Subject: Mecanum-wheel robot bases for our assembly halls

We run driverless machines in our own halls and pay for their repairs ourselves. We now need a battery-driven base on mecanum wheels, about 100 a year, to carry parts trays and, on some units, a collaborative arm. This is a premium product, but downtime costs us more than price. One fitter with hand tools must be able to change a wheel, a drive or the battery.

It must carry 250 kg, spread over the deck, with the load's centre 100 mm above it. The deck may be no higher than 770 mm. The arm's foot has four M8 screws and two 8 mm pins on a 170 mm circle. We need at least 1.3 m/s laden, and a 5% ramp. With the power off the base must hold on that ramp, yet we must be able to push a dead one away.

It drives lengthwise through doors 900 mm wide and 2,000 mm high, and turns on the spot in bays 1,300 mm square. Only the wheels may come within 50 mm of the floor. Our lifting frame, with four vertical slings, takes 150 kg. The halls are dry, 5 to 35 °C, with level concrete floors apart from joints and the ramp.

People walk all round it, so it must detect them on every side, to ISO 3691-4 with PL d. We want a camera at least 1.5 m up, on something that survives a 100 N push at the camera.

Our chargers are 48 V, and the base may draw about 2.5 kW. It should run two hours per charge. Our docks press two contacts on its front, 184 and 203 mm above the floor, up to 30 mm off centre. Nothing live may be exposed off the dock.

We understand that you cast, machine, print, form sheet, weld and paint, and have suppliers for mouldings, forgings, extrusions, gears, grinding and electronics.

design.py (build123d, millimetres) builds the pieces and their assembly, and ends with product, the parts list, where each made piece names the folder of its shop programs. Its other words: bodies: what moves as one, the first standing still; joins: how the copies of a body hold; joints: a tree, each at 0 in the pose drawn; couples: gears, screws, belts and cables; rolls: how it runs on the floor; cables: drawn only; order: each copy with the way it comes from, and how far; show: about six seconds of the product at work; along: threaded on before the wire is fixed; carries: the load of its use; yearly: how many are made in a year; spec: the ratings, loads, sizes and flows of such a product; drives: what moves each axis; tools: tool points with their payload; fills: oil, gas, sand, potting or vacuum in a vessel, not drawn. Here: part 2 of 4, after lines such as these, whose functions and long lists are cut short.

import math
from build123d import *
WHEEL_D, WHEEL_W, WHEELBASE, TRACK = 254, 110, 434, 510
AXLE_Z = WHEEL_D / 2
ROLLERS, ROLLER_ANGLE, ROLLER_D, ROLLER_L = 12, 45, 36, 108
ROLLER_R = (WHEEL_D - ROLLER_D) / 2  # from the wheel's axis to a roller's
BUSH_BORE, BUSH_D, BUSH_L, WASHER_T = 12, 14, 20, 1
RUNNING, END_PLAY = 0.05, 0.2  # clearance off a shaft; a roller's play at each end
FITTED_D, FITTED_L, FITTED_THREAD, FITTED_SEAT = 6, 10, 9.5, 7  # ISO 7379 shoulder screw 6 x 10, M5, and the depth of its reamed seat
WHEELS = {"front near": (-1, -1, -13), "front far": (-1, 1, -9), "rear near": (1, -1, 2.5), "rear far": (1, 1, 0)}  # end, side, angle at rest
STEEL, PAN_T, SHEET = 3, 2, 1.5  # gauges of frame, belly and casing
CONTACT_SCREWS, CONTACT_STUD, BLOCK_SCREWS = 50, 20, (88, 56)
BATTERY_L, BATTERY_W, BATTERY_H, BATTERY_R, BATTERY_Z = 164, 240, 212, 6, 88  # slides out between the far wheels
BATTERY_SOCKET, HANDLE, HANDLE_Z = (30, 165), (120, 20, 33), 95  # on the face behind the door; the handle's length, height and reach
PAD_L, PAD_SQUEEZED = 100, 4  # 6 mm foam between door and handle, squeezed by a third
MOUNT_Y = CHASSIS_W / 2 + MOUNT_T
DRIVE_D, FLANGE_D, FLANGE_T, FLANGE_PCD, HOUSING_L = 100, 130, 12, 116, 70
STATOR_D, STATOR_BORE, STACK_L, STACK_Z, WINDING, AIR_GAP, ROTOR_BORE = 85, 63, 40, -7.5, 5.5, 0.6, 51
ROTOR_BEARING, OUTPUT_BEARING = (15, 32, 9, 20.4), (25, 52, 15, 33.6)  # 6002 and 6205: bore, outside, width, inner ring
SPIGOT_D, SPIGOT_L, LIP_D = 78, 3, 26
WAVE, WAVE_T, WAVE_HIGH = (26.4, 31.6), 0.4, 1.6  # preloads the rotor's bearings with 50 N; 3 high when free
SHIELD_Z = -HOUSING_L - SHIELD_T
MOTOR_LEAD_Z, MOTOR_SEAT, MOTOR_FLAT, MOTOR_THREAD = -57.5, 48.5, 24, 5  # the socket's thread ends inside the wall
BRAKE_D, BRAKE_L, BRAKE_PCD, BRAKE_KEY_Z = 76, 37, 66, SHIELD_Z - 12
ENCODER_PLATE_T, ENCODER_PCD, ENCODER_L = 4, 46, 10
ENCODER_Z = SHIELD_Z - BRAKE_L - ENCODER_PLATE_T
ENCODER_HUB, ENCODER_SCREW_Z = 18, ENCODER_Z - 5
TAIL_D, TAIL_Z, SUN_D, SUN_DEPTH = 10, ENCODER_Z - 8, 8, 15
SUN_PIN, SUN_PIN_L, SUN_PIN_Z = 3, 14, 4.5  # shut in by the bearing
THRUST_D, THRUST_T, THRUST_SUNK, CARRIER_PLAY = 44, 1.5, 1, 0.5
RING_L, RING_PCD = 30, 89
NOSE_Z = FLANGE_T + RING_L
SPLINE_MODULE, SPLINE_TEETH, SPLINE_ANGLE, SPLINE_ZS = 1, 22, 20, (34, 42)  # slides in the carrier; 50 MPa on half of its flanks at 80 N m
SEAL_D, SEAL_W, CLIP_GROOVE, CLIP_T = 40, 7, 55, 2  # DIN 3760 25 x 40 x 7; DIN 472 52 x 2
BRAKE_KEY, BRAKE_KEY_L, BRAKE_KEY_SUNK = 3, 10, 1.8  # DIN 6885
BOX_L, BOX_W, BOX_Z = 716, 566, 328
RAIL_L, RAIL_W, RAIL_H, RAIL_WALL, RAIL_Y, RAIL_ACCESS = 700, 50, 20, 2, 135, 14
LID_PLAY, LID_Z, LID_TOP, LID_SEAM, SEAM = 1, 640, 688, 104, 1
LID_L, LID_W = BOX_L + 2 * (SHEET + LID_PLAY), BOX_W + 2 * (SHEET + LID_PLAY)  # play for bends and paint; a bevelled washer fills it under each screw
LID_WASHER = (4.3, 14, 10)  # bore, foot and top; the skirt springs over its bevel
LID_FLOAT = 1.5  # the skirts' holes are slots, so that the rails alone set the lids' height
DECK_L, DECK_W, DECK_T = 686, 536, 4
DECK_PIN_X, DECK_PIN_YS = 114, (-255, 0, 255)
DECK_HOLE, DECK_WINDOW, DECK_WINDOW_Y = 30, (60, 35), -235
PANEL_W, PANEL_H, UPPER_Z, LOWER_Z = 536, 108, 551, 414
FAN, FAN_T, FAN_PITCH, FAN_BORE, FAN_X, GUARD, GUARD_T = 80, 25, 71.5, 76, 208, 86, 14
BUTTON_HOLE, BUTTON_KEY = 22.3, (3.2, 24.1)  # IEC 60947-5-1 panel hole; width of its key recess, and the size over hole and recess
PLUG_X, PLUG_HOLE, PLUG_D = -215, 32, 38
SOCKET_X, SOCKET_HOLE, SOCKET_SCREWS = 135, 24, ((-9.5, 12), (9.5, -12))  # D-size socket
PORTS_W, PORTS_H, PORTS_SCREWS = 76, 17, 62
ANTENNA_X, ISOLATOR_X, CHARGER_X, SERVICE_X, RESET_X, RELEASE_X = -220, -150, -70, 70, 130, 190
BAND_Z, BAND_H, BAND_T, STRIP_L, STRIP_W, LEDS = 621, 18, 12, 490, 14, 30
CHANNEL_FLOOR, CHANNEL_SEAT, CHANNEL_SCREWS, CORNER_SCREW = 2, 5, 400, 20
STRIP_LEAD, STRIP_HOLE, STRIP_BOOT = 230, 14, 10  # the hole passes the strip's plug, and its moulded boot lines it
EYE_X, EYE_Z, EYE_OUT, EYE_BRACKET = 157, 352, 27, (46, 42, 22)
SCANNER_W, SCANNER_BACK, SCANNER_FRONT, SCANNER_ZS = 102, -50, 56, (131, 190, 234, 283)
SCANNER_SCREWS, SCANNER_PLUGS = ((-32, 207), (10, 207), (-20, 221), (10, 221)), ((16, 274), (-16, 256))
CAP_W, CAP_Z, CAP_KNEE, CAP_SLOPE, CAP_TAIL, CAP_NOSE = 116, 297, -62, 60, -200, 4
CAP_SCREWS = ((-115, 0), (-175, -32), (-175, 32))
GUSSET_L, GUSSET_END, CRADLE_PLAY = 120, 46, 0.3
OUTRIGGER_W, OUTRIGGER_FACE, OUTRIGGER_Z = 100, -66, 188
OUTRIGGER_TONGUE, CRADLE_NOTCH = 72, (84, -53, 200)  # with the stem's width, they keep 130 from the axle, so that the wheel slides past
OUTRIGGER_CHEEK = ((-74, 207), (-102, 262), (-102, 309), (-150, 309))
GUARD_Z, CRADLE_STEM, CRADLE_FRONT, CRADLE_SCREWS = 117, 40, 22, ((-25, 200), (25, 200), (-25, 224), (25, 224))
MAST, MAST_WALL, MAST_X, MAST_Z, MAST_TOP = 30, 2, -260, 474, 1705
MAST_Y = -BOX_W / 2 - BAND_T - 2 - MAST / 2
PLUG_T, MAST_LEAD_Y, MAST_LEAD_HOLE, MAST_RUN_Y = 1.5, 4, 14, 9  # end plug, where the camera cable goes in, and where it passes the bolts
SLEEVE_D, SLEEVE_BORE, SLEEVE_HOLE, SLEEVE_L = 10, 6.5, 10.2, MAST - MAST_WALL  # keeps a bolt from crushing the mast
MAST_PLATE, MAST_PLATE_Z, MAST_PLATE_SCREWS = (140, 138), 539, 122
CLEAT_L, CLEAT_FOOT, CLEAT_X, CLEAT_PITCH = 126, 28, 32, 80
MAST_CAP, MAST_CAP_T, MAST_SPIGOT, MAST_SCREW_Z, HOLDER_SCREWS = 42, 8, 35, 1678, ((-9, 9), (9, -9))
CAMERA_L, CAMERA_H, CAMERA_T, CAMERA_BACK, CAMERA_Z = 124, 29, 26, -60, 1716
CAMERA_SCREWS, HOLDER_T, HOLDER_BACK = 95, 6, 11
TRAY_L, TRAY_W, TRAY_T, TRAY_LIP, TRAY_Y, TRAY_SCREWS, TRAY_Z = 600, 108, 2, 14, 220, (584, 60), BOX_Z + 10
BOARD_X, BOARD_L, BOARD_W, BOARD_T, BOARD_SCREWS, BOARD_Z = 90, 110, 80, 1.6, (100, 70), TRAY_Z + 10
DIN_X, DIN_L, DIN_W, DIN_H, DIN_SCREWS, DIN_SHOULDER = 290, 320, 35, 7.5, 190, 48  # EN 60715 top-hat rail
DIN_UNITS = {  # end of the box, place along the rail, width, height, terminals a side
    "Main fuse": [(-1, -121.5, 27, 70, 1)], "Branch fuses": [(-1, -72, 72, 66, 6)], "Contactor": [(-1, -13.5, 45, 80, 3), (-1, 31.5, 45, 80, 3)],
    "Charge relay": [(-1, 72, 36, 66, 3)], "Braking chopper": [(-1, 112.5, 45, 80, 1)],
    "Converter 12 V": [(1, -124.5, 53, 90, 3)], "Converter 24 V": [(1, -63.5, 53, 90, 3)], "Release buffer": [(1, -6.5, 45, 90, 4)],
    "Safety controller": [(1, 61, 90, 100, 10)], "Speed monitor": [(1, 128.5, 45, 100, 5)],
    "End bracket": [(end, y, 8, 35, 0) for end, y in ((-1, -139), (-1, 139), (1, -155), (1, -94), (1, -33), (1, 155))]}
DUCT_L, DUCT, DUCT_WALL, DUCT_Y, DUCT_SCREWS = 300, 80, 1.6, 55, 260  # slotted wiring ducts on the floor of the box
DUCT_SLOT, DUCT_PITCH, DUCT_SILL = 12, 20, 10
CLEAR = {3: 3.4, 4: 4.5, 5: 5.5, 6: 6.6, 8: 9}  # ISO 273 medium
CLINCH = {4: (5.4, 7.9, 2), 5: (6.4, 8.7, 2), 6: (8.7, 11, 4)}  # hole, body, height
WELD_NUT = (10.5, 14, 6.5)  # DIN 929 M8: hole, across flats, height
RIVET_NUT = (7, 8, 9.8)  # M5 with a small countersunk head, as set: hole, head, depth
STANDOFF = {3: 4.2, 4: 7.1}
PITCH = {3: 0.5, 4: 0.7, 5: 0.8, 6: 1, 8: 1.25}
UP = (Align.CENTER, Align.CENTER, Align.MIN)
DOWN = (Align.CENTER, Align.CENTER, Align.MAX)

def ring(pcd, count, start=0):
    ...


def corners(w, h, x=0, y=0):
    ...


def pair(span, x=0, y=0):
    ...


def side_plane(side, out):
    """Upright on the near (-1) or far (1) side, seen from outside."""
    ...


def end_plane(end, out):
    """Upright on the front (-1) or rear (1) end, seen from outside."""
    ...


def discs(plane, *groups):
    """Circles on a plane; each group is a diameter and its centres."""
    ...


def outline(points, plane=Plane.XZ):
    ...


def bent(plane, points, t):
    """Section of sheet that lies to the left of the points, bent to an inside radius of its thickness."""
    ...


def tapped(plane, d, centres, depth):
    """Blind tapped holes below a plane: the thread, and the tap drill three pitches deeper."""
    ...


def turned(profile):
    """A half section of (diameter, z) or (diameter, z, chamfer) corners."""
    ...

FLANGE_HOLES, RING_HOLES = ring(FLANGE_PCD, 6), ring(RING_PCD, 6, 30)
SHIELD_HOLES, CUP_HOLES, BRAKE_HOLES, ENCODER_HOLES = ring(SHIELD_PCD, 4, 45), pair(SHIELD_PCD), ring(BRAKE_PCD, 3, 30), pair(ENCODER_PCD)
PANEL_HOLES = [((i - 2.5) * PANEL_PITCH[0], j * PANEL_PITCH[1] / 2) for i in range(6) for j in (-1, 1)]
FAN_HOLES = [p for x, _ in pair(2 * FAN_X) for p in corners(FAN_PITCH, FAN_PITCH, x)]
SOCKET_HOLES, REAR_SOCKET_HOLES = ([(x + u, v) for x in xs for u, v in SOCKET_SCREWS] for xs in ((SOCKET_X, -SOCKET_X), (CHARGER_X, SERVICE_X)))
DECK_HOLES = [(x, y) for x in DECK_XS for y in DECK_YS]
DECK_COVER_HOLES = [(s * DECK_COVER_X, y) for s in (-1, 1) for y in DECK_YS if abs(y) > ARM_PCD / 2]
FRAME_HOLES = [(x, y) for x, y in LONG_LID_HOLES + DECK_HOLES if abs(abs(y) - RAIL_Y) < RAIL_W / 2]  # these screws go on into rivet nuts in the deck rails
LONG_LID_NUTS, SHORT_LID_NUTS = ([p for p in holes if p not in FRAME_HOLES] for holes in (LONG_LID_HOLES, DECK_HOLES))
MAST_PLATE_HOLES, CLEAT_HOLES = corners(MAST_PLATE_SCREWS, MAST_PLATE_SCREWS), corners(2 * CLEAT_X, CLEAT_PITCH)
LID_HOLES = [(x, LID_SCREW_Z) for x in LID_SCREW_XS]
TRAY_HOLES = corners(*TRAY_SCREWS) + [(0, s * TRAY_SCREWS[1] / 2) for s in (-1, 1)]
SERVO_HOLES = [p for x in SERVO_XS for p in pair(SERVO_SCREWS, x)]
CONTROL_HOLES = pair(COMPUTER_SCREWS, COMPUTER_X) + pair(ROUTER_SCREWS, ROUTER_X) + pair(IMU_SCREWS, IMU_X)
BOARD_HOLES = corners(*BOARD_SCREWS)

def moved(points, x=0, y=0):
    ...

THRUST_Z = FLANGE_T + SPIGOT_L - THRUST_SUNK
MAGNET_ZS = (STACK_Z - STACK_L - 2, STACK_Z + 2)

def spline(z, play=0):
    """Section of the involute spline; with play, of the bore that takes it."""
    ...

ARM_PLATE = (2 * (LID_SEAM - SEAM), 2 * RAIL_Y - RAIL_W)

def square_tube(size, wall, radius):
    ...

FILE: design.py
def make_eye_bracket():
    """Channel that stands out from the wall along z; its shelf is y = 0."""
    wide, out, high = EYE_BRACKET
    with BuildPart() as bracket:
        extrude(bent(Plane.XY, [(wide / 2, -high), (wide / 2, 0), (-wide / 2, 0), (-wide / 2, -high)], STEEL), out)
        extrude(outline([(-high, out / 2), (-3 * STEEL, out), (-high, out)], Plane.YZ), wide, both=True, mode=Mode.SUBTRACT)
        extrude(discs(Plane.XZ, (CLEAR[8], [(0, EYE_OUT)])), STEEL, mode=Mode.SUBTRACT)
    return bracket.part


def make_lid(end, nuts):
    """Folded tray from the seam to one end of the box."""
    seam, rim, fold = LID_SEAM + end * SEAM / 2, end * LID_L / 2, 2 * SHEET
    with BuildPart() as lid:
        section = bent(Plane.YZ.offset(seam), [(LID_W / 2, LID_Z), (LID_W / 2, LID_TOP), (-LID_W / 2, LID_TOP), (-LID_W / 2, LID_Z)], SHEET)
        extrude(section, abs(rim - seam) - fold, dir=(end, 0, 0))
        extrude(bent(Plane.XZ, [(rim, LID_Z), (rim, LID_TOP), (rim - end * 2 * fold, LID_TOP)][::end], SHEET), LID_W / 2 - fold, both=True)
        with Locations(*[(rim - end * (fold + 0.2) / 2 - end * 0.2, s * (LID_W - SHEET) / 2, LID_Z) for s in (-1, 1)]):
            Box(fold + 0.2, SHEET, LID_TOP - LID_Z - fold - SHEET, align=UP)  # the side skirts run on to the corner
        extrude(discs(Plane.XY.offset(LID_TOP), (CLINCH[5][0], nuts), (CLEAR[5], [p for p in FRAME_HOLES if end * (p[0] - LID_SEAM) > 0])), -SHEET, mode=Mode.SUBTRACT)
        with BuildSketch(Plane.XZ):
            with Locations(*LID_HOLES):
                SlotCenterToCenter(2 * LID_FLOAT, CLEAR[4], rotation=90)
        extrude(amount=LID_W, both=True, mode=Mode.SUBTRACT)
        if end < 0:
            with BuildSketch(Plane.XY.offset(LID_TOP)):
                with Locations((-LID_SEAM, 0)):
                    RectangleRounded(3 * LID_SEAM, ARM_PLATE[1] + 2 * SEAM, 4, align=(Align.MIN, Align.CENTER))  # round the arm plate, and open to the seam
                with Locations((0, DECK_WINDOW_Y)):
                    RectangleRounded(*DECK_WINDOW, 4)
            extrude(amount=-SHEET, mode=Mode.SUBTRACT)
    return lid.part


def make_long_lid():
    return make_lid(-1, LONG_LID_NUTS)


def make_short_lid():
    return make_lid(1, SHORT_LID_NUTS)


def make_deck_plate():
    with BuildPart() as deck:
        with BuildSketch() as face:
            with Locations((LID_SEAM + SEAM / 2, 0)):
                Rectangle(DECK_L / 2 - LID_SEAM - SEAM / 2, DECK_W, align=(Align.MIN, Align.CENTER))
            fillet(face.vertices().group_by(Axis.X)[-1], 5)
        extrude(amount=DECK_T)
        extrude(discs(Plane.XY, (CLEAR[5], DECK_HOLES), (8, [(DECK_PIN_X, y) for y in DECK_PIN_YS])), DECK_T, mode=Mode.SUBTRACT)
    return deck.part


def make_deck_cover():
    with BuildPart() as cover:
        with BuildSketch():
            Rectangle(2 * LID_SEAM - SEAM, DECK_W)
            with Locations((0, DECK_WINDOW_Y)):
                RectangleRounded(*DECK_WINDOW, 4, mode=Mode.SUBTRACT)
        extrude(amount=SHEET)
        extrude(discs(Plane.XY, (CLEAR[5], DECK_COVER_HOLES), (DECK_HOLE, [(0, 0)])), SHEET, mode=Mode.SUBTRACT)
    return cover.part


def keyed_holes(centres):
    """Holes for 22 mm switches, each with the recess that keeps its switch from turning."""
    with BuildSketch() as holes:
        with Locations(*centres):
            Circle(BUTTON_HOLE / 2)
            Rectangle(BUTTON_KEY[0], BUTTON_KEY[1] - BUTTON_HOLE / 2, align=(Align.CENTER, Align.MIN))
    return holes.sketch


def make_panel(*groups, switches=()):
    with BuildPart() as panel:
        with BuildSketch():
            RectangleRounded(PANEL_W, PANEL_H, 6)
        extrude(amount=SHEET)
        extrude(discs(Plane.XY, (CLEAR[4], PANEL_HOLES), *groups), SHEET, mode=Mode.SUBTRACT)
        if switches:
            extrude(keyed_holes([(x, 0) for x in switches]), SHEET, mode=Mode.SUBTRACT)
    return panel.part


def make_stop_panel():
    return make_panel((PLUG_HOLE, [(PLUG_X, 0)]), switches=[0])


def make_switch_panel():
    return make_panel((BUTTON_HOLE, [(ANTENNA_X, 0)]), (SOCKET_HOLE, [(CHARGER_X, 0), (SERVICE_X, 0)]), (CLEAR[3], REAR_SOCKET_HOLES), switches=[0, ISOLATOR_X, RESET_X, RELEASE_X])


def make_fan_panel():
    with BuildPart() as panel:
        add(make_panel((FAN_BORE, pair(2 * FAN_X)), (CLEAR[4], FAN_HOLES), (SOCKET_HOLE, pair(2 * SOCKET_X)), (CLEAR[3], SOCKET_HOLES + pair(PORTS_SCREWS))))
        with BuildSketch():
            RectangleRounded(PORTS_SCREWS - 10, PORTS_H - 5, 1)
        extrude(amount=SHEET, mode=Mode.SUBTRACT)
    return panel.part


CHANNEL_SECTION = [(s * y, z) for s in (1, -1) for y, z in
                   [(BAND_H / 2, 0), (BAND_H / 2, BAND_T), (STRIP_W / 2 + 0.1, BAND_T), (STRIP_W / 2 + 0.1, CHANNEL_SEAT), (4.5, CHANNEL_SEAT), (4.5, CHANNEL_FLOOR)][::s]]


def make_light_channel():
    with BuildPart() as channel:
        extrude(outline(CHANNEL_SECTION, Plane.YZ), STRIP_L / 2, both=True)
        extrude(discs(Plane.XY, (CLEAR[4], pair(CHANNEL_SCREWS)), (STRIP_HOLE, [(STRIP_LEAD, 0)])), CHANNEL_SEAT, mode=Mode.SUBTRACT)
    return channel.part


def make_light_corner():
    """Carries the band round a corner of the box, which is its origin."""
    long, short = (BOX_L - STRIP_L) / 2 - 0.3, (BOX_W - STRIP_L) / 2 - 0.3
    with BuildPart() as corner:
        with BuildSketch() as plan:
            Polygon((0, 0), (-long, 0), (-long, BAND_T), (BAND_T, BAND_T), (BAND_T, -short), (0, -short), align=None)
            fillet(plan.vertices().sort_by_distance((BAND_T, BAND_T))[0], BAND_T)
        extrude(amount=BAND_H / 2, both=True)
        for place, way in (((STRIP_L / 2 + CORNER_SCREW - BOX_L / 2, BAND_T, 0), (0, 1, 0)), ((BAND_T, STRIP_L / 2 + CORNER_SCREW - BOX_W / 2, 0), (1, 0, 0))):
            with Locations(Plane(place, z_dir=way)):
                CounterBoreHole(CLEAR[4] / 2, 4.25, BAND_T - CHANNEL_SEAT, BAND_T)
    return corner.part


def make_tray(*groups):
    with BuildPart() as tray:
        extrude(bent(Plane.YZ, [(-TRAY_W / 2, TRAY_LIP), (-TRAY_W / 2, 0), (TRAY_W / 2, 0), (TRAY_W / 2, TRAY_LIP)], TRAY_T), TRAY_L / 2, both=True)
        extrude(discs(Plane.XY, (CLEAR[4], TRAY_HOLES), *groups), TRAY_T, mode=Mode.SUBTRACT)
    return tray.part


def make_servo_tray():
    return make_tray((CLINCH[4][0], SERVO_HOLES))


def make_control_tray():
    return make_tray((CLINCH[4][0], CONTROL_HOLES), (STANDOFF[3], moved(BOARD_HOLES, BOARD_X)))


def make_light_board():
    with BuildPart() as board:
        Box(BOARD_L, BOARD_W, BOARD_T, align=UP)
        extrude(discs(Plane.XY, (3.2, BOARD_HOLES)), BOARD_T, mode=Mode.SUBTRACT)
    return board.part


# ---------------------------------------------------------------- outriggers and mast

def make_cap_plate():
    foot = CAP_KNEE + (BOX_Z - CAP_Z) / math.tan(math.radians(CAP_SLOPE))
    with BuildPart() as cap:
        extrude(bent(Plane.XZ, [(CAP_NOSE, CAP_Z), (foot, CAP_Z), (CAP_KNEE, BOX_Z), (CAP_TAIL, BOX_Z)], STEEL), CAP_W / 2, both=True)
        with BuildSketch(Plane((CAP_NOSE, 0, CAP_Z))):
            Circle(CAP_W / 2)
            split(bisect_by=Plane.YZ)
        extrude(amount=-STEEL)
        extrude(discs(Plane.XY.offset(BOX_Z), (CLINCH[6][0], CAP_SCREWS)), -STEEL, mode=Mode.SUBTRACT)
    return cap.part


def make_outrigger():
    tail, low, top, half = OUTRIGGER_CHEEK[-1][0], OUTRIGGER_CHEEK[0][1], BOX_Z - STEEL, OUTRIGGER_W / 2
    with BuildPart() as arm:
        extrude(bent(Plane.XY.offset(low), [(tail, -half), (OUTRIGGER_FACE, -half), (OUTRIGGER_FACE, half), (tail, half)], STEEL), top - low, dir=(0, 0, 1))
        extrude(outline([*OUTRIGGER_CHEEK, (tail, low)]), OUTRIGGER_W, both=True, mode=Mode.SUBTRACT)
        face = Plane.YZ.offset(OUTRIGGER_FACE)
        with BuildSketch(face):
            with Locations((0, low)):
                RectangleRounded(OUTRIGGER_TONGUE, 2 * (low - OUTRIGGER_Z), 4)
        extrude(amount=-STEEL)
        with BuildSketch(face):
            with Locations((0, sum(z for _, z in SCANNER_PLUGS) / 2)):
                RectangleRounded(60, 44, 6)  # window for the scanner's plugs
        extrude(amount=-STEEL, mode=Mode.SUBTRACT)
        extrude(discs(face, (CLINCH[5][0], CRADLE_SCREWS)), -STEEL, mode=Mode.SUBTRACT)
    return arm.part


def make_scanner_cradle():
    """Cheeks that hold the scanner, and a foot that guards its hood."""
    half, low, high = SCANNER_W / 2 + STEEL + CRADLE_PLAY, SCANNER_ZS[1], SCANNER_ZS[2]
    with BuildPart() as cradle:
        extrude(bent(Plane.XY.offset(low), [(CRADLE_FRONT, half), (OUTRIGGER_FACE, half), (OUTRIGGER_FACE, -half), (CRADLE_FRONT, -half)], STEEL), high - low, dir=(0, 0, 1))
        fillet(cradle.edges().filter_by(Axis.Y).group_by(Axis.X)[-1], 6)
        with Locations(*[(CRADLE_NOTCH[1], side * (CRADLE_NOTCH[0] + half) / 2, CRADLE_NOTCH[2]) for side in (-1, 1)]):
            Box(half, half, half, align=(Align.MAX, Align.CENTER, Align.MAX), mode=Mode.SUBTRACT)
        extrude(bent(Plane.XZ, [(OUTRIGGER_FACE, low), (OUTRIGGER_FACE, GUARD_Z), (0, GUARD_Z)], STEEL), CRADLE_STEM / 2, both=True)
        with BuildSketch(Plane.XY.offset(GUARD_Z)):
            with Locations((CAP_NOSE, 0)):
                Circle(CAP_W / 2)
        extrude(amount=STEEL)
        extrude(discs(Plane.YZ.offset(OUTRIGGER_FACE), (CLEAR[5], CRADLE_SCREWS)), STEEL, mode=Mode.SUBTRACT)
        extrude(discs(Plane.XZ, (CLEAR[5], SCANNER_SCREWS)), half, both=True, mode=Mode.SUBTRACT)
    return cradle.part


def make_mast_plate():
    with BuildPart() as plate:
        with BuildSketch():
            RectangleRounded(*MAST_PLATE, 4)
        extrude(amount=STEEL)
        extrude(discs(Plane.XY, (CLEAR[5], MAST_PLATE_HOLES + CLEAT_HOLES)), STEEL, mode=Mode.SUBTRACT)
    return plate.part


MAST_OUT = -MAST_Y - BOX_W / 2 - STEEL  # from the mast plate to the mast's axis


def make_mast_cleat():
    with BuildPart() as cleat:
        extrude(bent(Plane.XZ, [(MAST / 2, MAST_OUT + 10), (MAST / 2, 0), (MAST / 2 + CLEAT_FOOT, 0)], STEEL), CLEAT_L / 2, both=True)
        extrude(discs(Plane.XY, (CLEAR[5], CLEAT_HOLES[2:])), STEEL, mode=Mode.SUBTRACT)
        extrude(discs(Plane.YZ.offset(MAST / 2), (CLEAR[6], pair(CLEAT_PITCH, 0, MAST_OUT))), STEEL, mode=Mode.SUBTRACT)
    return cleat.part


MAST_BOLT_ZS = (MAST_PLATE_Z - CLEAT_PITCH / 2, MAST_PLATE_Z + CLEAT_PITCH / 2)


def make_mast():
    with BuildPart() as mast:
        extrude(Plane.XY.offset(MAST_Z) * square_tube(MAST, MAST_WALL, 3), MAST_TOP - MAST_Z)
        extrude(discs(Plane.YZ, (CLEAR[6], [(0, z) for z in MAST_BOLT_ZS])), -MAST, mode=Mode.SUBTRACT)
        extrude(discs(Plane.YZ, (SLEEVE_HOLE, [(0, z) for z in MAST_BOLT_ZS])), MAST, mode=Mode.SUBTRACT)
        for face in (end_plane(-1, 0), side_plane(-1, 0)):
            extrude(discs(face, (CLEAR[5], [(0, MAST_SCREW_Z)])), MAST, mode=Mode.SUBTRACT)
    return mast.part


def make_mast_sleeve():
    return make_sleeve(SLEEVE_BORE, SLEEVE_D, SLEEVE_L)


SPIGOT_W, MAST_CABLE_HOLE, HOLDER_THREAD = MAST - 2 * MAST_WALL - 0.3, 14, 11  # the hole passes a USB C plug


def make_mast_cap():
    with BuildPart() as cap:
        with BuildSketch():
            RectangleRounded(MAST_CAP, MAST_CAP, 4)
        extrude(amount=MAST_CAP_T)
        with BuildSketch():
            RectangleRounded(SPIGOT_W, SPIGOT_W, 3)
        extrude(amount=-MAST_SPIGOT)
        chamfer(cap.edges().group_by(Axis.Z)[0], 0.5)
        Cylinder(MAST_CABLE_HOLE / 2, 3 * MAST_SPIGOT, mode=Mode.SUBTRACT)
        add(tapped(Plane.XY.offset(MAST_CAP_T), 4, HOLDER_SCREWS, HOLDER_THREAD), mode=Mode.SUBTRACT)
        for face in (end_plane(-1, 0), side_plane(-1, 0)):
            extrude(discs(face, (5, [(0, MAST_SCREW_Z - MAST_TOP)])), MAST, mode=Mode.SUBTRACT)
    return cap.part


HOLDER_Z = MAST_TOP + MAST_CAP_T


def make_camera_holder():
    eye, wide = CAMERA_Z - HOLDER_Z, CAMERA_SCREWS + 14
    with BuildPart() as holder:
        with BuildSketch():
            Polygon((MAST_CAP / 2 - 4, -MAST_CAP / 2), (MAST_CAP / 2 - 4, MAST_CAP / 2), (-MAST_CAP / 2, MAST_CAP / 2), (CAMERA_BACK, CAMERA_SCREWS / 2 - 8),
                    (CAMERA_BACK, 8 - CAMERA_SCREWS / 2), (-MAST_CAP / 2, -MAST_CAP / 2), align=None)
        extrude(amount=HOLDER_T)
        with BuildSketch(Plane.YZ.offset(CAMERA_BACK)):
            with Locations((0, eye)):
                RectangleRounded(wide, 2 * HOLDER_BACK, 6)
                with Locations(*pair(CAMERA_SCREWS)):
                    Circle(CLEAR[4] / 2, mode=Mode.SUBTRACT)
        extrude(amount=HOLDER_T)
        for y in (-MAST_CAP / 2 + 2, MAST_CAP / 2 - 2):  # ribs
            extrude(outline([(CAMERA_BACK + HOLDER_T, HOLDER_T), (MAST_CAP / 2 - 4, HOLDER_T), (CAMERA_BACK + HOLDER_T, eye + HOLDER_BACK)], Plane.XZ.offset(y)), 1.5, both=True)
        extrude(discs(Plane.XY, (MAST_CABLE_HOLE, [(0, 0)]), (CLEAR[4], HOLDER_SCREWS)), HOLDER_T, mode=Mode.SUBTRACT)
    return holder.part


# ---------------------------------------------------------------- standard parts

BUTTON_HEADS = {3: (5.7, 1.65, 2), 4: (7.6, 2.2, 2.5), 5: (9.5, 2.75, 3), 6: (10.5, 3.3, 4)}  # ISO 7380: across, high, key
CAP_HEADS = {4: (7, 3), 5: (8.5, 4), 6: (10, 5), 8: (13, 6)}  # ISO 4762: across, key
FITTED_HEAD, FITTED_NECK = (10, 4.5), (3.86, 2.4)  # ISO 7379: across, high
NUTS = {3: (5.5, 2.4), 4: (7, 3.2), 5: (8, 4.7), 6: (10, 5.2), 8: (13, 6.8)}  # ISO 4032: across flats, high


def hexagon(across, z):
    with BuildSketch(Plane.XY.offset(z)) as sketch:
        RegularPolygon(across / 2, 6, major_radius=False)
    return sketch.sketch


def make_button_screw(d, length):
    across, high, key = BUTTON_HEADS[d]
    with BuildPart() as screw:
        with BuildSketch(Plane.XZ):
            with BuildLine():
                Polyline((0.6 * key, high), (0, high), (0, -length), (0.4 * d, -length), (d / 2, 0.1 * d - length), (d / 2, 0), (across / 2, 0), (across / 2, 0.15 * high))
                RadiusArc((0.6 * key, high), (across / 2, 0.15 * high), 0.6 * across)
            make_face()
        revolve(axis=Axis.Z)
        extrude(hexagon(key, high), -0.6 * high, mode=Mode.SUBTRACT)
    return screw.part


def make_cap_screw(d, length):
    across, key = CAP_HEADS[d]
    with BuildPart() as screw:
        revolve(outline(turned([(0, -length), (d, -length, 0.1 * d), (d, 0), (across, 0), (across, d, 0.1 * d), (0, d)])), Axis.Z)
        extrude(hexagon(key, d), -0.55 * d, mode=Mode.SUBTRACT)
    return screw.part


def make_fitted_screw():
    """ISO 7379 6 x 10, M5, with the end of its shoulder at z = 0; the shoulder locates, and the head clamps."""
    head, (neck, neck_l), relief = FITTED_L + FITTED_HEAD[1], FITTED_NECK, (0.94 * FITTED_D, FITTED_L - 2)
    with BuildPart() as screw:
        revolve(outline(turned([(0, -FITTED_THREAD), (5, -FITTED_THREAD, 0.6 * PITCH[5]), (5, -neck_l), (neck, -neck_l), (neck, 0), (FITTED_D, 0, 0.03 * FITTED_D), (FITTED_D, relief[1]), relief,
                                (relief[0], FITTED_L), (FITTED_HEAD[0], FITTED_L), (FITTED_HEAD[0], head, 0.4), (0, head)])), Axis.Z)
        extrude(hexagon(3, head), -2.4, mode=Mode.SUBTRACT)
    return screw.part


def make_nut(d, insert=0):
    across, high = NUTS[d]
    with BuildPart() as nut:
        extrude(hexagon(across, 0), high)
        if insert:
            Cylinder(0.47 * across, high + insert, align=UP)
        Hole(d / 2)
    return nut.part


def make_clinch_nut(d):
    shank, body, high = CLINCH[d]
    with BuildPart() as nut:
        revolve(outline(turned([(d, -0.9), (shank, -0.9), (shank, 0), (body, 0), (body, high), (d, high)])), Axis.Z)
    return nut.part


def make_weld_nut():
    with BuildPart() as nut:
        extrude(hexagon(WELD_NUT[1], 0), WELD_NUT[2])
        Cylinder(WELD_NUT[0] / 2 - 0.1, 0.9, align=DOWN)
        Hole(4)
    return nut.part


def make_set_screw(d, length):
    with BuildPart() as screw:
        revolve(outline(turned([(0, -length), (d, -length, 0.3), (d, 0), (0, 0)])), Axis.Z)
        extrude(hexagon(d / 2, 0), -length / 2, mode=Mode.SUBTRACT)
    return screw.part


def make_dowel(d, length):
    with BuildPart() as pin:
        revolve(outline(turned([(0, 0), (d, 0, 0.3), (d, length, 0.3), (0, length)])), Axis.Z)
    return pin.part


def make_sleeve(bore, outside, length, z=0):
    with BuildPart() as sleeve:
        revolve(outline(turned([(bore, z), (outside, z), (outside, z + length), (bore, z + length)])), Axis.Z)
    return sleeve.part


def make_stud():
    with BuildPart() as stud:
        revolve(outline(turned([(0, 0), (4, 0), (4, CONTACT_STUD, 0.45), (0, CONTACT_STUD)])), Axis.Z)
    return stud.part

def make_rivet_nut():
    hole, head, deep = RIVET_NUT
    collar, neck = 1.35 * hole, 5.6
    with BuildPart() as nut:
        revolve(outline(turned([(neck, 0), (head, 0), (hole, (hole - head) / 2), (hole, -RAIL_WALL), (collar, -RAIL_WALL), (collar, -RAIL_WALL - 1.3, 0.4), (hole - 0.1, -RAIL_WALL - 1.3),
                                (hole - 0.1, -deep, 0.4), (5, -deep), (5, 5.5 - deep), (neck, 5.5 - deep)])), Axis.Z)
    return nut.part


def make_wave_washer():
    rise, turns = (WAVE_HIGH - WAVE_T) / 2, [math.radians(10 * k) for k in range(36)]
    rims = [Edge.make_spline([(d / 2 * math.cos(a), d / 2 * math.sin(a), rise + rise * math.cos(3 * a)) for a in turns], periodic=True) for d in WAVE]
    with BuildPart() as washer:
        extrude(Face.make_surface_from_curves(*rims), WAVE_T, dir=(0, 0, 1))
    return washer.part


LUG_T, LUG_BARREL, LUG_ENDS, LUG_TURN = 1, 5.6, (7.5, 21.8), 10  # M4 ring terminal, turned so that its wire passes the other stud


def make_ring_terminal():
    with BuildPart() as terminal:
        with BuildSketch():
            Circle(9.5 / 2)
            Rectangle(LUG_ENDS[0] + 0.6, 4.8, align=(Align.MIN, Align.CENTER))
            Circle(4.3 / 2, mode=Mode.SUBTRACT)
        extrude(amount=LUG_T)
        extrude(discs(Plane.YZ.offset(LUG_ENDS[0]), (6.7, [(0, LUG_BARREL / 2)])), LUG_ENDS[1] - LUG_ENDS[0])  # barrel in its sleeve
    return terminal.part


def make_battery_pad():
    with BuildPart() as pad:
        Box(PAD_L, HANDLE[1], PAD_SQUEEZED, align=DOWN)
    return pad.part


def make_lid_washer():
    bore, foot, top = LID_WASHER
    with BuildPart() as washer:
        revolve(outline(turned([(bore, 0), (foot, 0), (foot, 0.2), (top, LID_PLAY), (bore, LID_PLAY)])), Axis.Z)
    return washer.part


def make_inner_ring(bearing):
    return make_sleeve(bearing[0], bearing[3], bearing[2])


def make_outer_ring(bearing):
    return make_sleeve(bearing[3] + 0.6, bearing[1], bearing[2])


def make_bush():
    with BuildPart() as bush:
        revolve(outline(turned([(BUSH_BORE, -BUSH_L), (BUSH_D, -BUSH_L, 0.3), (BUSH_D, 0), (BUSH_BORE, 0, 0.3)])), Axis.Z)
    return bush.part


def make_key(size, length):
    with BuildPart() as key:
        with BuildSketch():
            SlotOverall(length, size)
        extrude(amount=size)
    return key.part


def make_circlip():
    with BuildPart() as clip:
        with BuildSketch():
            Circle(CLIP_GROOVE / 2)
            with Locations((0, -1)):
                Circle(CLIP_GROOVE / 2 - 3.7, mode=Mode.SUBTRACT)
            with Locations(*pair(14, 0, -23)):
                Circle(3)
                Circle(1.25, mode=Mode.SUBTRACT)
            Rectangle(8.4, CLIP_GROOVE, align=(Align.CENTER, Align.MAX), mode=Mode.SUBTRACT)
        extrude(amount=CLIP_T)
    return clip.part


def make_shaft_seal():
    r, out = OUTPUT_BEARING[0] / 2, SEAL_D / 2
    with BuildPart() as seal:
        revolve(outline([(out - 0.5, 0), (out, 0.7), (out, 6.3), (out - 0.5, SEAL_W), (out - 2, SEAL_W), (out - 2, 2), (r + 2.1, 2), (r + 2.5, 6.2), (r + 1.6, 6.6), (r, 5), (r + 1.4, 2),
                         (r, 0.7), (r, 0.3), (r + 1.5, 0)]), Axis.Z)
    return seal.part


MOTOR_SOCKET, MOTOR_PLUG_L = (17, 13), 56  # M17 x 1 coupling thread and its height over the seat
SIGNAL_SOCKET, SIGNAL_PLUG_L = (-7, 8), 44.5  # M8: ends of the housing, from the panel's back


def keyed_round(d, z, play=0):
    """Section of a plug's insert, with the groove that lets it in one way only."""
    with BuildSketch(Plane.XY.offset(z)) as section:
        Circle(d / 2 - play)
        with Locations((0, d / 2)):
            Rectangle(d / 6 + 2 * play, d / 6 + 2 * play, mode=Mode.SUBTRACT)
    return section.sketch


def make_motor_socket():
    d, top = MOTOR_SOCKET
    with BuildPart() as socket:
        revolve(outline(turned([(0, -MOTOR_THREAD), (16, -MOTOR_THREAD, 0.8), (16, 0), (d, 0), (d, top, 0.5), (0, top)])), Axis.Z)
        extrude(hexagon(19, 0), 3)
        extrude(keyed_round(12, top), -8, mode=Mode.SUBTRACT)
    return socket.part


def make_motor_plug():
    d, top = MOTOR_SOCKET
    with BuildPart() as plug:
        revolve(outline(turned([(0, top), (d, top), (d, 5, 0.5), (21, 5, 0.5), (21, 24, 1), (18, 24), (18, 48, 1), (13, 48), (13, MOTOR_PLUG_L, 1), (0, MOTOR_PLUG_L)])), Axis.Z)
        extrude(keyed_round(12, top, 0.1), -7)
    return plug.part


def make_signal_socket():
    back, top = SIGNAL_SOCKET
    with BuildPart() as socket:
        revolve(outline(turned([(0, back), (10, back), (10, -2), (13, -2), (13, 0), (10, 0), (10, top, 0.4), (8, top), (8, 1), (0, 1)])), Axis.Z)
        extrude(keyed_round(5.6, 1, 0.1), top - 1.5)
    return socket.part


def make_signal_nut():
    with BuildPart() as nut:
        extrude(hexagon(12, 0), 2.5)
        Hole(5)
    return nut.part


def make_signal_plug():
    top = SIGNAL_SOCKET[1]
    with BuildPart() as plug:
        revolve(outline(turned([(0, 1.5), (8, 1.5, 0.4), (8, top), (10, top), (10, 12.5), (12.5, 12.5, 0.5), (12.5, 34.5), (11, 34.5), (11, SIGNAL_PLUG_L, 1), (0, SIGNAL_PLUG_L)])), Axis.Z)
        extrude(keyed_round(5.6, top), -top, mode=Mode.SUBTRACT)
    return plug.part


def make_grommet(hole, bore, panel):
    with BuildPart() as grommet:
        revolve(outline(turned([(bore, -panel - 3, 0.4), (hole - 1, -panel - 3), (hole + 2, -panel - 1), (hole + 2, -panel), (hole, -panel), (hole, 0), (hole + 6, 0), (hole + 6, 2, 0.7), (bore, 2, 0.4)])), Axis.Z)
    return grommet.part


def make_mast_plug():
    bore = MAST - 2 * MAST_WALL + 0.08
    with BuildPart() as plug:
        with BuildSketch():
            RectangleRounded(MAST, MAST, 3)
        extrude(amount=PLUG_T)
        extrude(square_tube(bore, 0.8, 1.5), -10)
        extrude(discs(Plane.XY, (MAST_LEAD_HOLE, [(0, -MAST_LEAD_Y)])), PLUG_T, mode=Mode.SUBTRACT)
    return plug.part


def make_eye_bolt():
    """DIN 580 M8."""
    with BuildPart() as bolt:
        revolve(outline(turned([(0, -13), (8, -13, 0.75), (8, 0), (20, 0), (20, 2.7), (4.5, 6), (0, 6)])), Axis.Z)
        with Locations(Location((0, 0, 18), (90, 0, 0))):
            Torus(14, 4)
    return bolt.part


# ---------------------------------------------------------------- bought parts of a drive

def make_stator_stack():
    with BuildPart() as stack:
        add(make_sleeve(STATOR_BORE, STATOR_D, STACK_L, STACK_Z - STACK_L))
        with Locations((0, 0, STACK_Z)), PolarLocations(STATOR_BORE / 2, 18):
            Box(2.4, 1.2, STACK_L, align=DOWN, mode=Mode.SUBTRACT)  # slot mouths
    return stack.part


def make_stator_windings():
    inner, outer = STATOR_BORE + 2.6, STATOR_D - 4.4
    with BuildPart() as windings:
        for z, way in ((STACK_Z, 1), (STACK_Z - STACK_L, -1)):
            revolve(outline(turned([(inner, z), (outer, z), (outer, z + way * WINDING, 1.6), (inner, z + way * WINDING, 1.6)])), Axis.Z)
    return windings.part


def make_hall_board():
    with BuildPart() as board:
        add(make_sleeve(STATOR_BORE + 0.8, STATOR_D - 8, 1.2, STACK_Z - STACK_L - WINDING - 1.2))
        split(bisect_by=Plane.XZ)
    return board.part


def make_magnet_rotor():
    outer = STATOR_BORE - 2 * AIR_GAP
    with BuildPart() as rotor:
        add(make_sleeve(ROTOR_BORE, outer, MAGNET_ZS[1] - MAGNET_ZS[0], MAGNET_ZS[0]))
        with Locations((0, 0, MAGNET_ZS[1])), PolarLocations(outer / 2, 20):
            Box(5.9, 0.5, MAGNET_ZS[1] - MAGNET_ZS[0], align=DOWN, mode=Mode.SUBTRACT)  # between the magnets
    return rotor.part


PLANET_ZS, PLANET_D, PLANET_PCD = (19, 32), 33, 42  # 12, 48 and 108 teeth of module 0.7


def make_reducer_ring():
    bore, low, high = PLANET_PCD + PLANET_D + 0.6, FLANGE_T + SPIGOT_L + 0.5, NOSE_Z - SPIGOT_L - 0.5
    with BuildPart() as gear:
        revolve(outline(turned([(SPIGOT_D, FLANGE_T, 0.5), (DRIVE_D, FLANGE_T, 0.5), (DRIVE_D, NOSE_Z, 0.5), (SPIGOT_D, NOSE_Z, 0.5), (SPIGOT_D, high), (bore, high), (bore, low), (SPIGOT_D, low)])), Axis.Z)
        extrude(discs(Plane.XY, (CLEAR[5], RING_HOLES)), NOSE_Z, mode=Mode.SUBTRACT)
    return gear.part


def make_reducer_carrier():
    with BuildPart() as carrier:
        cheek = THRUST_Z + THRUST_T + CARRIER_PLAY
        add(make_sleeve(14, 62, PLANET_ZS[0] - cheek, cheek))
        extrude(discs(Plane.XY.offset(PLANET_ZS[0]), (PLANET_D, ring(PLANET_PCD, 3))), PLANET_ZS[1] - PLANET_ZS[0])
        revolve(outline(turned([(14, PLANET_ZS[1]), (62, PLANET_ZS[1]), (62, 38), (34, 38), (34, SPLINE_ZS[1] + 2), (14, SPLINE_ZS[1] + 2)])), Axis.Z)
        extrude(spline(SPLINE_ZS[0], RUNNING), RING_L, mode=Mode.SUBTRACT)
    return carrier.part


def make_reducer_sun():
    with BuildPart() as sun:
        revolve(outline(turned([(0, FLANGE_T - SUN_DEPTH), (SUN_D - 0.03, FLANGE_T - SUN_DEPTH, 0.5), (SUN_D - 0.03, FLANGE_T), (10, FLANGE_T), (10, PLANET_ZS[0] - 1), (8.4, PLANET_ZS[0] - 1),
                                (8.4, PLANET_ZS[1]), (0, PLANET_ZS[1])])), Axis.Z)
        extrude(discs(Plane.YZ, (SUN_PIN, [(0, SUN_PIN_Z)])), SUN_PIN_L, both=True, mode=Mode.SUBTRACT)
    return sun.part


BRAKE_FLANGE, BRAKE_DISC, BRAKE_ARMATURE, BRAKE_GAP, BRAKE_HUB = 5, 5.5, 4, 0.3, (18, 14)  # released


def make_brake_body():
    coil = BRAKE_FLANGE + BRAKE_DISC + BRAKE_ARMATURE + BRAKE_GAP
    with BuildPart() as body:
        add(make_sleeve(BRAKE_HUB[0] + 1, BRAKE_D, BRAKE_FLANGE, SHIELD_Z - BRAKE_FLANGE))
        add(make_sleeve(BRAKE_HUB[0] + 1, BRAKE_D, BRAKE_L - coil, SHIELD_Z - BRAKE_L))
        extrude(discs(Plane.XY.offset(SHIELD_Z), (7, BRAKE_HOLES)), -BRAKE_L)
        extrude(discs(Plane.XY.offset(SHIELD_Z), (4.3, BRAKE_HOLES)), -BRAKE_L, mode=Mode.SUBTRACT)
        with Locations((0, 0, SHIELD_Z - BRAKE_L)):
            Cylinder(0.36 * BRAKE_PCD, 1.6, mode=Mode.SUBTRACT)
    return body.part


def make_brake_armature():
    with BuildPart() as plate:
        add(make_sleeve(BRAKE_HUB[0] + 1, BRAKE_D - 1, BRAKE_ARMATURE, SHIELD_Z - BRAKE_FLANGE - BRAKE_DISC - BRAKE_ARMATURE - BRAKE_GAP))
        extrude(discs(Plane.XY.offset(SHIELD_Z), (7.4, BRAKE_HOLES)), -BRAKE_L, mode=Mode.SUBTRACT)
    return plate.part


def make_brake_disc():
    with BuildPart() as disc:
        add(make_sleeve(TAIL_D, BRAKE_PCD - 12, BRAKE_DISC, SHIELD_Z - BRAKE_FLANGE - BRAKE_DISC - BRAKE_GAP / 2))
        add(make_sleeve(TAIL_D, *BRAKE_HUB, SHIELD_Z - BRAKE_FLANGE - BRAKE_HUB[1] - BRAKE_GAP / 2))
        with Locations((0, 0, SHIELD_Z)):
            Box(BRAKE_KEY, TAIL_D / 2 + 1.4, BRAKE_L, align=(Align.CENTER, Align.MAX, Align.MAX), mode=Mode.SUBTRACT)
    return disc.part


def make_encoder_case():
    with BuildPart() as case:
        with BuildSketch(Plane.XY.offset(ENCODER_Z)):
            SlotCenterToCenter(ENCODER_PCD, 9)
        extrude(amount=-3)
        with Locations((0, 0, ENCODER_Z)):
            Cylinder(18, ENCODER_L, align=DOWN)
            Cylinder(14, ENCODER_L - 1, align=DOWN, mode=Mode.SUBTRACT)
        extrude(discs(Plane.XY.offset(ENCODER_Z), (CLEAR[3], ENCODER_HOLES)), -3, mode=Mode.SUBTRACT)
    return case.part


def make_encoder_disc():
    with BuildPart() as disc:
        add(make_sleeve(TAIL_D, ENCODER_HUB, 6, ENCODER_SCREW_Z - 3))
        add(make_sleeve(TAIL_D, 26, 1, ENCODER_SCREW_Z + 3))
        extrude(discs(Plane.XZ, (3, [(0, ENCODER_SCREW_Z)])), -ENCODER_HUB, mode=Mode.SUBTRACT)
    return disc.part


# ---------------------------------------------------------------- bought parts on the outside

def scanner_plan(z, back):
    with BuildSketch(Plane.XY.offset(z)) as plan:
        with Locations((back, 0)):
            Rectangle(SCANNER_FRONT - back, SCANNER_W, align=(Align.MIN, Align.CENTER))
        fillet(plan.vertices().group_by(Axis.X)[-1], 40)
        fillet(plan.vertices().group_by(Axis.X)[0], 4)
    return plan.sketch


SCANNER_PLUG_FACE = SCANNER_BACK + 5


def make_scanner_housing():
    with BuildPart() as housing:
        extrude(scanner_plan(SCANNER_ZS[2], SCANNER_PLUG_FACE), SCANNER_ZS[3] - SCANNER_ZS[2])
        fillet(housing.edges().group_by(Axis.Z)[-1], 3)
        for side in (-1, 1):
            extrude(discs(side_plane(side, SCANNER_W / 2), (4, [(-side * x, SCANNER_ZS[3] - 9) for x in (-35, 14)])), -4, mode=Mode.SUBTRACT)
    return housing.part


def make_scanner_head():
    with BuildPart() as head:
        extrude(scanner_plan(SCANNER_ZS[1], SCANNER_BACK), SCANNER_ZS[2] - SCANNER_ZS[1])
        chamfer(head.edges().group_by(Axis.Z)[0], 3)
        for side in (-1, 1):
            extrude(discs(side_plane(side, SCANNER_W / 2), (5, [(-side * x, z) for x, z in SCANNER_SCREWS])), -9, mode=Mode.SUBTRACT)
        with Locations((SCANNER_FRONT, 0, (SCANNER_ZS[1] + SCANNER_ZS[2]) / 2)):
            Box(3, 44, 22, mode=Mode.SUBTRACT)  # display
    return head.part


def make_scanner_hood():
    low, high = SCANNER_ZS[:2]
    with BuildPart() as hood:
        with BuildSketch(Plane.XZ) as section:
            with BuildLine():
                Polyline((40, high), (0, high), (0, low), (47, low), (47, low + 22))
                RadiusArc((47, low + 22), (40, high), -110)
            make_face()
            fillet(section.vertices().sort_by_distance((47, low))[0], 7)
        revolve(axis=Axis.Z)
    return hood.part


SCANNER_PLUG_END = -122


def make_scanner_plugs():
    with BuildPart() as plugs:
        with BuildSketch(Plane.YZ.offset(SCANNER_PLUG_FACE)):
            with Locations((0, SCANNER_ZS[2] + 4)):
                RectangleRounded(88, 44, 4, align=(Align.CENTER, Align.MIN))
        extrude(amount=-13)
        extrude(discs(Plane.YZ.offset(SCANNER_PLUG_FACE), (15, SCANNER_PLUGS)), SCANNER_PLUG_END - SCANNER_PLUG_FACE + 18)  # M12 plugs
        extrude(discs(Plane.YZ.offset(SCANNER_PLUG_END), (10, SCANNER_PLUGS)), 18)
    return plugs.part


def make_camera_body():
    with BuildPart() as body:
        with BuildSketch():
            RectangleRounded(CAMERA_L, CAMERA_H, 10)
        extrude(amount=CAMERA_T)
        fillet(body.edges().group_by(Axis.Z)[0], 2)
        with BuildSketch(Plane.XY.offset(CAMERA_T)):
            RectangleRounded(CAMERA_L - 4, CAMERA_H - 4, 8)
        extrude(amount=-1, mode=Mode.SUBTRACT)
        extrude(discs(Plane.XY, (4, pair(CAMERA_SCREWS))), 6, mode=Mode.SUBTRACT)
    return body.part


def make_camera_glass():
    with BuildPart() as glass:
        with BuildSketch(Plane.XY.offset(CAMERA_T)):
            RectangleRounded(CAMERA_L - 4, CAMERA_H - 4, 8)
        extrude(amount=-1)
        extrude(discs(Plane.XY.offset(CAMERA_T), (11, pair(95)), (8, pair(36))), -0.3, mode=Mode.SUBTRACT)  # lenses
    return glass.part


STOP_DISC, STOP_COLLAR, STOP_HEAD, STOP_RISE, STOP_TRAVEL, STOP_DEEP = (48, 1), (29.5, 4), (29, 15), 24, 4, 47


def make_switch_body(under=0):
    """Collar and threaded barrel of a 22 mm panel switch, with the nib for the panel's key recess; under: a disc that lies between."""
    with BuildPart() as body:
        revolve(outline(turned([(0, -13), (22, -13), (22, 0), (STOP_COLLAR[0], 0), (*STOP_COLLAR, 1), (18.3, STOP_COLLAR[1]), (18.3, -3), (0, -3)])), Axis.Z)
        with Locations((0, BUTTON_KEY[1] - BUTTON_HOLE / 2 - 0.2)):
            Box(BUTTON_KEY[0] - 0.2, 3, SHEET + under - 0.1, align=(Align.CENTER, Align.MAX, Align.MAX))
    return body.part


def make_stop_disc():
    with BuildPart() as disc:
        Cylinder(STOP_DISC[0] / 2, STOP_DISC[1], align=UP)
        extrude(keyed_holes([(0, 0)]), STOP_DISC[1], mode=Mode.SUBTRACT)
    return disc.part


def make_antenna():
    with BuildPart() as antenna:
        revolve(outline(turned([(0, -13), (22, -13), (22, 0), (46, 0), (46, 16), (0, 16)])), Axis.Z)
        fillet(antenna.edges().group_by(Axis.Z)[-1], 7)
    return antenna.part


def make_switch_contacts(*block):
    with BuildPart() as contacts:
        with Locations((0, 0, -13)):
            Box(*block, STOP_DEEP - 13, align=DOWN)
        fillet(contacts.edges().filter_by(Axis.Z), 2)
        extrude(discs(Plane.XY.offset(-STOP_DEEP), (6, corners(block[0] / 2, block[1] - 12))), 3, mode=Mode.SUBTRACT)  # terminals
    return contacts.part


def make_stop_head():
    with BuildPart() as head:
        with Locations((0, 0, STOP_RISE)):
            Cylinder(STOP_HEAD[0] / 2, STOP_HEAD[1], align=DOWN)
        fillet(head.edges().group_by(Axis.Z)[-1], 7)
        fillet(head.edges().group_by(Axis.Z)[0], 1.5)
        with Locations((0, 0, STOP_TRAVEL - 3)):
            Cylinder(9, STOP_RISE - 6, align=UP)
    return head.part


def make_switch_cap(handle):
    with BuildPart() as cap:
        with Locations((0, 0, -3)):
            Cylinder(9, 9, align=UP)
        if handle:
            with BuildSketch(Plane.XY.offset(6)):
                SlotOverall(40, 11, rotation=90)
            extrude(amount=16)
    return cap.part


def make_switch_nut():
    with BuildPart() as nut:
        add(make_sleeve(22, 29, 6))
        with PolarLocations(14.5, 12):
            Cylinder(1.45, 6, align=UP, mode=Mode.SUBTRACT)
    return nut.part


def make_hole_plug():
    r = PLUG_HOLE / 2
    with BuildPart() as plug:
        revolve(outline([(0, 0), (0, 1.5), (PLUG_D / 2 - 1, 1.3), (PLUG_D / 2, 0.6), (PLUG_D / 2, 0), (r - 0.05, 0), (r - 0.05, -SHEET), (r + 0.5, -SHEET - 0.8), (r - 0.55, -10), (r - 1.4, -10), (r - 1.4, 0)]), Axis.Z)
        with Locations((0, 0, -0.8)), PolarLocations(r, 6):
            Box(8, 2.6, 10, align=DOWN, mode=Mode.SUBTRACT)
    return plug.part


FAN_HUB, FAN_FLANGE, FAN_STRUT = 35, 4, 3


def make_fan_frame():
    with BuildPart() as frame:
        with BuildSketch(Plane.XY, Plane.XY.offset(FAN_T - FAN_FLANGE)):
            RectangleRounded(FAN, FAN, 3.5)
        extrude(amount=FAN_FLANGE)
        Cylinder(FAN / 2 - 0.2, FAN_T, align=UP)
        extrude(discs(Plane.XY, (8, corners(FAN_PITCH, FAN_PITCH))), FAN_T)
        Cylinder(FAN_BORE / 2 + 0.2, FAN_T, align=UP, mode=Mode.SUBTRACT)
        Cylinder(FAN_HUB / 2, FAN_STRUT, align=UP)
        with PolarLocations(0, 2, angular_range=180):
            Box(FAN - 2, 4, FAN_STRUT, align=UP)
        extrude(discs(Plane.XY, (4.3, corners(FAN_PITCH, FAN_PITCH))), FAN_T, mode=Mode.SUBTRACT)
    return frame.part


def make_fan_rotor():
    low, high = FAN_STRUT + 0.4, FAN_T - 0.5
    with BuildPart() as rotor:
        with PolarLocations(0, 7), Locations(Location((FAN_HUB / 2 - 4, 0, (low + high) / 2), (38, 0, 0))):
            Box(FAN / 2, 22, 1.2, align=(Align.MIN, Align.CENTER, Align.CENTER))
        Cylinder(FAN_BORE / 2 - 1, FAN_T, align=UP, mode=Mode.INTERSECT)
        with Locations((0, 0, low)):
            Cylinder(FAN_HUB / 2, high - low, align=UP)
    return rotor.part


def make_fan_guard():
    with BuildPart() as guard:
        with BuildSketch() as plan:
            Rectangle(GUARD, GUARD)
            chamfer(plan.vertices(), 7)
        extrude(amount=GUARD_T)
        chamfer(guard.edges().group_by(Axis.Z)[-1], 1.5)
        Cylinder(FAN_BORE / 2, GUARD_T - 2.5, align=UP, mode=Mode.SUBTRACT)
        with BuildSketch():
            for r in (38, 29.5, 21, 12.5):
                Circle(r)
                Circle(r - 5.5, mode=Mode.SUBTRACT)
            with PolarLocations(0, 2, 45, 180):
                Rectangle(GUARD, 3, mode=Mode.SUBTRACT)
        extrude(amount=GUARD_T, mode=Mode.SUBTRACT)
        extrude(discs(Plane.XY, (4, corners(FAN_PITCH, FAN_PITCH))), 10, mode=Mode.SUBTRACT)
    return guard.part


USB, SOCKET_T, SOCKET_DEEP, USB_PLUG_L = (12, 4.5, 9), 2, 22, 20  # type A tongue
RJ45 = (11.9, 8.2, 16)


def make_socket_blank():
    with BuildPart() as blank:
        with BuildSketch():
            RectangleRounded(26, 31, 3.5)
        extrude(amount=SOCKET_T)
        extrude(discs(Plane.XY, (CLEAR[3], SOCKET_SCREWS)), SOCKET_T, mode=Mode.SUBTRACT)
    return blank.part


def make_panel_socket(mouth=None):
    """D-size, with a square-cornered mouth or a round, keyed one."""
    with BuildPart() as socket:
        add(make_socket_blank())
        Cylinder(SOCKET_HOLE / 2 - 0.3, SOCKET_DEEP, align=DOWN)
        if mouth:
            with Locations((0, 0, SOCKET_T)):
                Box(*mouth, align=DOWN, mode=Mode.SUBTRACT)
        else:
            extrude(keyed_round(18, SOCKET_T), -18, mode=Mode.SUBTRACT)
    return socket.part


def make_usb_plug():
    with BuildPart() as plug:
        Box(USB[0], USB[1] + 0.08, USB[2], align=DOWN)
        with BuildSketch():
            RectangleRounded(15, 8, 2.5)
        extrude(amount=USB_PLUG_L)
    return plug.part


def make_port_strip():
    with BuildPart() as ports:
        with BuildSketch():
            RectangleRounded(PORTS_W, PORTS_H, 6)
        extrude(amount=SOCKET_T)
        with BuildSketch():
            RectangleRounded(PORTS_SCREWS - 10.5, PORTS_H - 5.5, 1)
        extrude(amount=-16)
        with Locations((0, 0, SOCKET_T)), GridLocations(17, 0, 3, 1):
            Box(13, 5.5, 9, align=DOWN, mode=Mode.SUBTRACT)
        extrude(discs(Plane.XY, (CLEAR[3], pair(PORTS_SCREWS))), SOCKET_T, mode=Mode.SUBTRACT)
    return ports.part


TIE_X, TIE_Z, TIE_OUT = -346, 350, 7


def make_cable_tie():
    with BuildPart() as tie:
        Box(13, 13, 3, align=UP)
        with BuildSketch(Plane.YZ):
            with Locations((0, TIE_OUT)):
                Circle(4.5)
                Circle(3.2, mode=Mode.SUBTRACT)
        extrude(amount=1.5, both=True)
    return tie.part


def make_light_strip():
    high = BAND_T - CHANNEL_SEAT
    with BuildPart() as strip:
        Box(STRIP_L - 1, STRIP_W, high, align=UP)
        with Locations((0, 0, high)), GridLocations(STRIP_L / LEDS, 0, LEDS, 1):
            Cone(5.5, 3.5, 1.2, align=UP)
        with Locations((STRIP_LEAD, 0)):
            Cylinder(STRIP_HOLE / 2 - 0.2, STRIP_BOOT, align=DOWN)
    return strip.part


# ---------------------------------------------------------------- bought electronics

BATTERY_FACE = side_plane(1, BATTERY_W / 2)
BATTERY_PORT, BATTERY_PLUG = (25, 10), (40, 32, 20)  # M25 x 1.5 boss and its height; the reach, width and depth of the plug's body


def make_battery():
    long, high, reach = HANDLE
    with BuildPart() as battery:
        with BuildSketch(Plane.XZ):
            RectangleRounded(BATTERY_L, BATTERY_H, BATTERY_R, align=(Align.CENTER, Align.MIN))
        extrude(amount=BATTERY_W / 2, both=True)
        chamfer(battery.edges().group_by(Axis.Y)[0], 2)
        with Locations(*pair(BATTERY_L, 0, 0)), Locations((0, 0, BATTERY_H - 45)):
            Box(44, 110, 30, mode=Mode.SUBTRACT)  # the fingers hook under these grips
        with BuildSketch(Plane((0, BATTERY_W / 2, HANDLE_Z))):
            RectangleRounded(long, 2 * reach, 9)
            RectangleRounded(long - 20, 2 * reach - 14, 4, mode=Mode.SUBTRACT)
        extrude(amount=high / 2, both=True)
        extrude(discs(BATTERY_FACE, (BATTERY_PORT[0], [BATTERY_SOCKET])), BATTERY_PORT[1])
        extrude(BATTERY_FACE * Pos(BATTERY_SOCKET) * keyed_round(18, 0), BATTERY_PORT[1], mode=Mode.SUBTRACT)
    return battery.part


def make_battery_plug():
    (d, top), (reach, wide, deep) = BATTERY_PORT, BATTERY_PLUG
    with BuildPart() as plug:
        add(make_sleeve(d, wide, top - 1, 1))
        extrude(keyed_round(18, top, 0.1), 1 - top)
        with BuildSketch(Plane.XY.offset(top)):
            Circle(wide / 2)
            Rectangle(reach, wide, align=(Align.MIN, Align.CENTER))
        extrude(amount=deep)
    return plug.part


def make_module(screws, wide, high, plugs, fins=0):
    """A case on a foot with two screw holes, and its plugs on top."""
    with BuildPart() as module:
        with BuildSketch():
            RectangleRounded(screws + 10, wide, 3)
        extrude(amount=4)
        with BuildSketch():
            RectangleRounded(screws - 10, wide, 3)
        extrude(amount=high)
        if fins:
            with Locations((0, 0, high)), GridLocations(0, 6, 1, fins):
                Box(screws, 3, 6, align=DOWN, mode=Mode.SUBTRACT)
        with Locations(*[(x, y, high) for x, y in plugs]):
            Box(16, 12, 8, align=UP)
        extrude(discs(Plane.XY, (CLEAR[4], pair(screws))), 4, mode=Mode.SUBTRACT)
    return module.part


SERVO_H, COMPUTER_H, ROUTER_H, IMU_H = 36, 55, 30, 16
COMPUTER_PLUGS = [(x, y) for y in (36, -36) for x in (-60, -30, 0, 30, 60)]
ROUTER_PLUGS = [(x, y) for y in (30, -30) for x in (-22, 0, 22)]


def make_din_rail():
    with BuildPart() as rail:
        half = [(DIN_W / 2, DIN_H), (12.5, DIN_H), (12.5, 1)]
        under = [(13.5, 0), (13.5, DIN_H - 1), (DIN_W / 2, DIN_H - 1)]
        extrude(outline([*half, *[(-x, z) for x, z in half[::-1] + under[::-1]], *under]), DIN_L / 2, both=True)
        extrude(discs(Plane.XY, (CLEAR[4], [(0, s * DIN_SCREWS / 2) for s in (-1, 1)])), 1, mode=Mode.SUBTRACT)
    return rail.part


DIN_TERMINAL_X = 36


def din_terminals(name):
    _, _, wide, _, count = DIN_UNITS[name][0]
    return [(k + 0.5) * wide / count - wide / 2 for k in range(count)]


def make_din_unit(name):
    _, _, wide, high, terminals = DIN_UNITS[name][0]
    lip, case = DIN_W / 2, [(45, 3), (45, DIN_SHOULDER), (24, DIN_SHOULDER), (24, high)] if terminals else [(25, 3), (25, high)]
    half = [(lip, DIN_H), (lip, DIN_H - 1), (lip - 0.6, DIN_H - 1), (lip, 3), (lip + 1, 3), (lip + 1, 18), (lip + 2.5, 18), (lip + 2.5, 3), *case]
    with BuildPart() as unit:
        extrude(outline([*half, *[(-x, z) for x, z in half[::-1]]]), wide / 2, both=True)
        if terminals:
            extrude(discs(Plane.XY.offset(DIN_SHOULDER), (min(9, wide / terminals - 1.5), [(s * DIN_TERMINAL_X, y) for s in (-1, 1) for y in din_terminals(name)])), -2, mode=Mode.SUBTRACT)
    return unit.part


DUCT_SLOTS = [(k + 0.5) * DUCT_PITCH for k in range(-7, 7)]
DUCT_TOP, DUCT_BEAD = DUCT - DUCT_WALL, (0.6, 4)  # the cover snaps over a bead of this depth and height


def both_halves(half):
    return outline([*half, *[(-y, z) for y, z in half[::-1]]], Plane.YZ)


def make_wiring_duct():
    side, (out, high) = DUCT / 2, DUCT_BEAD
    with BuildPart() as duct:
        extrude(both_halves([(side, 0), (side, DUCT_TOP - high), (side + out, DUCT_TOP - high), (side, DUCT_TOP), (side - DUCT_WALL, DUCT_TOP), (side - DUCT_WALL, DUCT_WALL)]), DUCT_L / 2, both=True)
        with Locations(*[(x, 0, DUCT_SILL) for x in DUCT_SLOTS]):
            Box(DUCT_SLOT, 2 * DUCT, DUCT, align=UP, mode=Mode.SUBTRACT)
        extrude(discs(Plane.XY, (CLEAR[4], pair(DUCT_SCREWS))), DUCT_WALL, mode=Mode.SUBTRACT)
    return duct.part


def make_duct_cover():
    side, (out, high) = DUCT / 2, DUCT_BEAD
    with BuildPart() as cover:
        extrude(both_halves([(side + out, DUCT_TOP), (side + out, DUCT_TOP - high), (side, DUCT_TOP - high), (side + out, DUCT_TOP - 2 * high),
                             (side + out + 1, DUCT_TOP - 2 * high), (side + out + 1, DUCT)]), DUCT_L / 2, both=True)
    return cover.part


# ---------------------------------------------------------------- where every copy stands

FLIP = Rot(180, 0, 0)


def on(frames, points=((0, 0),), z=0, turn=Rot()):
    """Places on each frame, at each point, z above it."""
    return [frame * Pos(x, y, z) * turn for frame in frames for x, y in points]


def behind(frames, points, t):
    return on(frames, points, -t, FLIP)


def on_deck(points):
    return [Pos(x, y, LID_TOP + (SHEET if abs(x) < LID_SEAM else DECK_T)) for x, y in points]


ORIGIN, HALF_TURN = Location(), [Rot(0, 0, 0), Rot(0, 0, 180)]
DRIVES = [side_plane(side, MOUNT_Y).location * Pos(-side * end * WHEELBASE / 2, AXLE_Z) for end, side, _ in WHEELS.values()]
SHAFTS = [drive * Rot(0, 0, w[2]) for drive, w in zip(DRIVES, WHEELS.values())]
CENTRES = on(SHAFTS, z=TRACK / 2 - MOUNT_Y)
HANDS = [end * side for end, side, _ in WHEELS.values()]
ROLLER_PLACES = [c * Rot(0, 0, k * 360 / ROLLERS) * Pos(ROLLER_R, 0) * Rot(-hand * ROLLER_ANGLE, 0, 0) for c, hand in zip(CENTRES, HANDS) for k in range(ROLLERS)]
ROLLER_ENDS = [place * turn for place in ROLLER_PLACES for turn in (ORIGIN, FLIP)]
ENDS = [end_plane(end, BOX_L / 2).location for end in (-1, 1)]
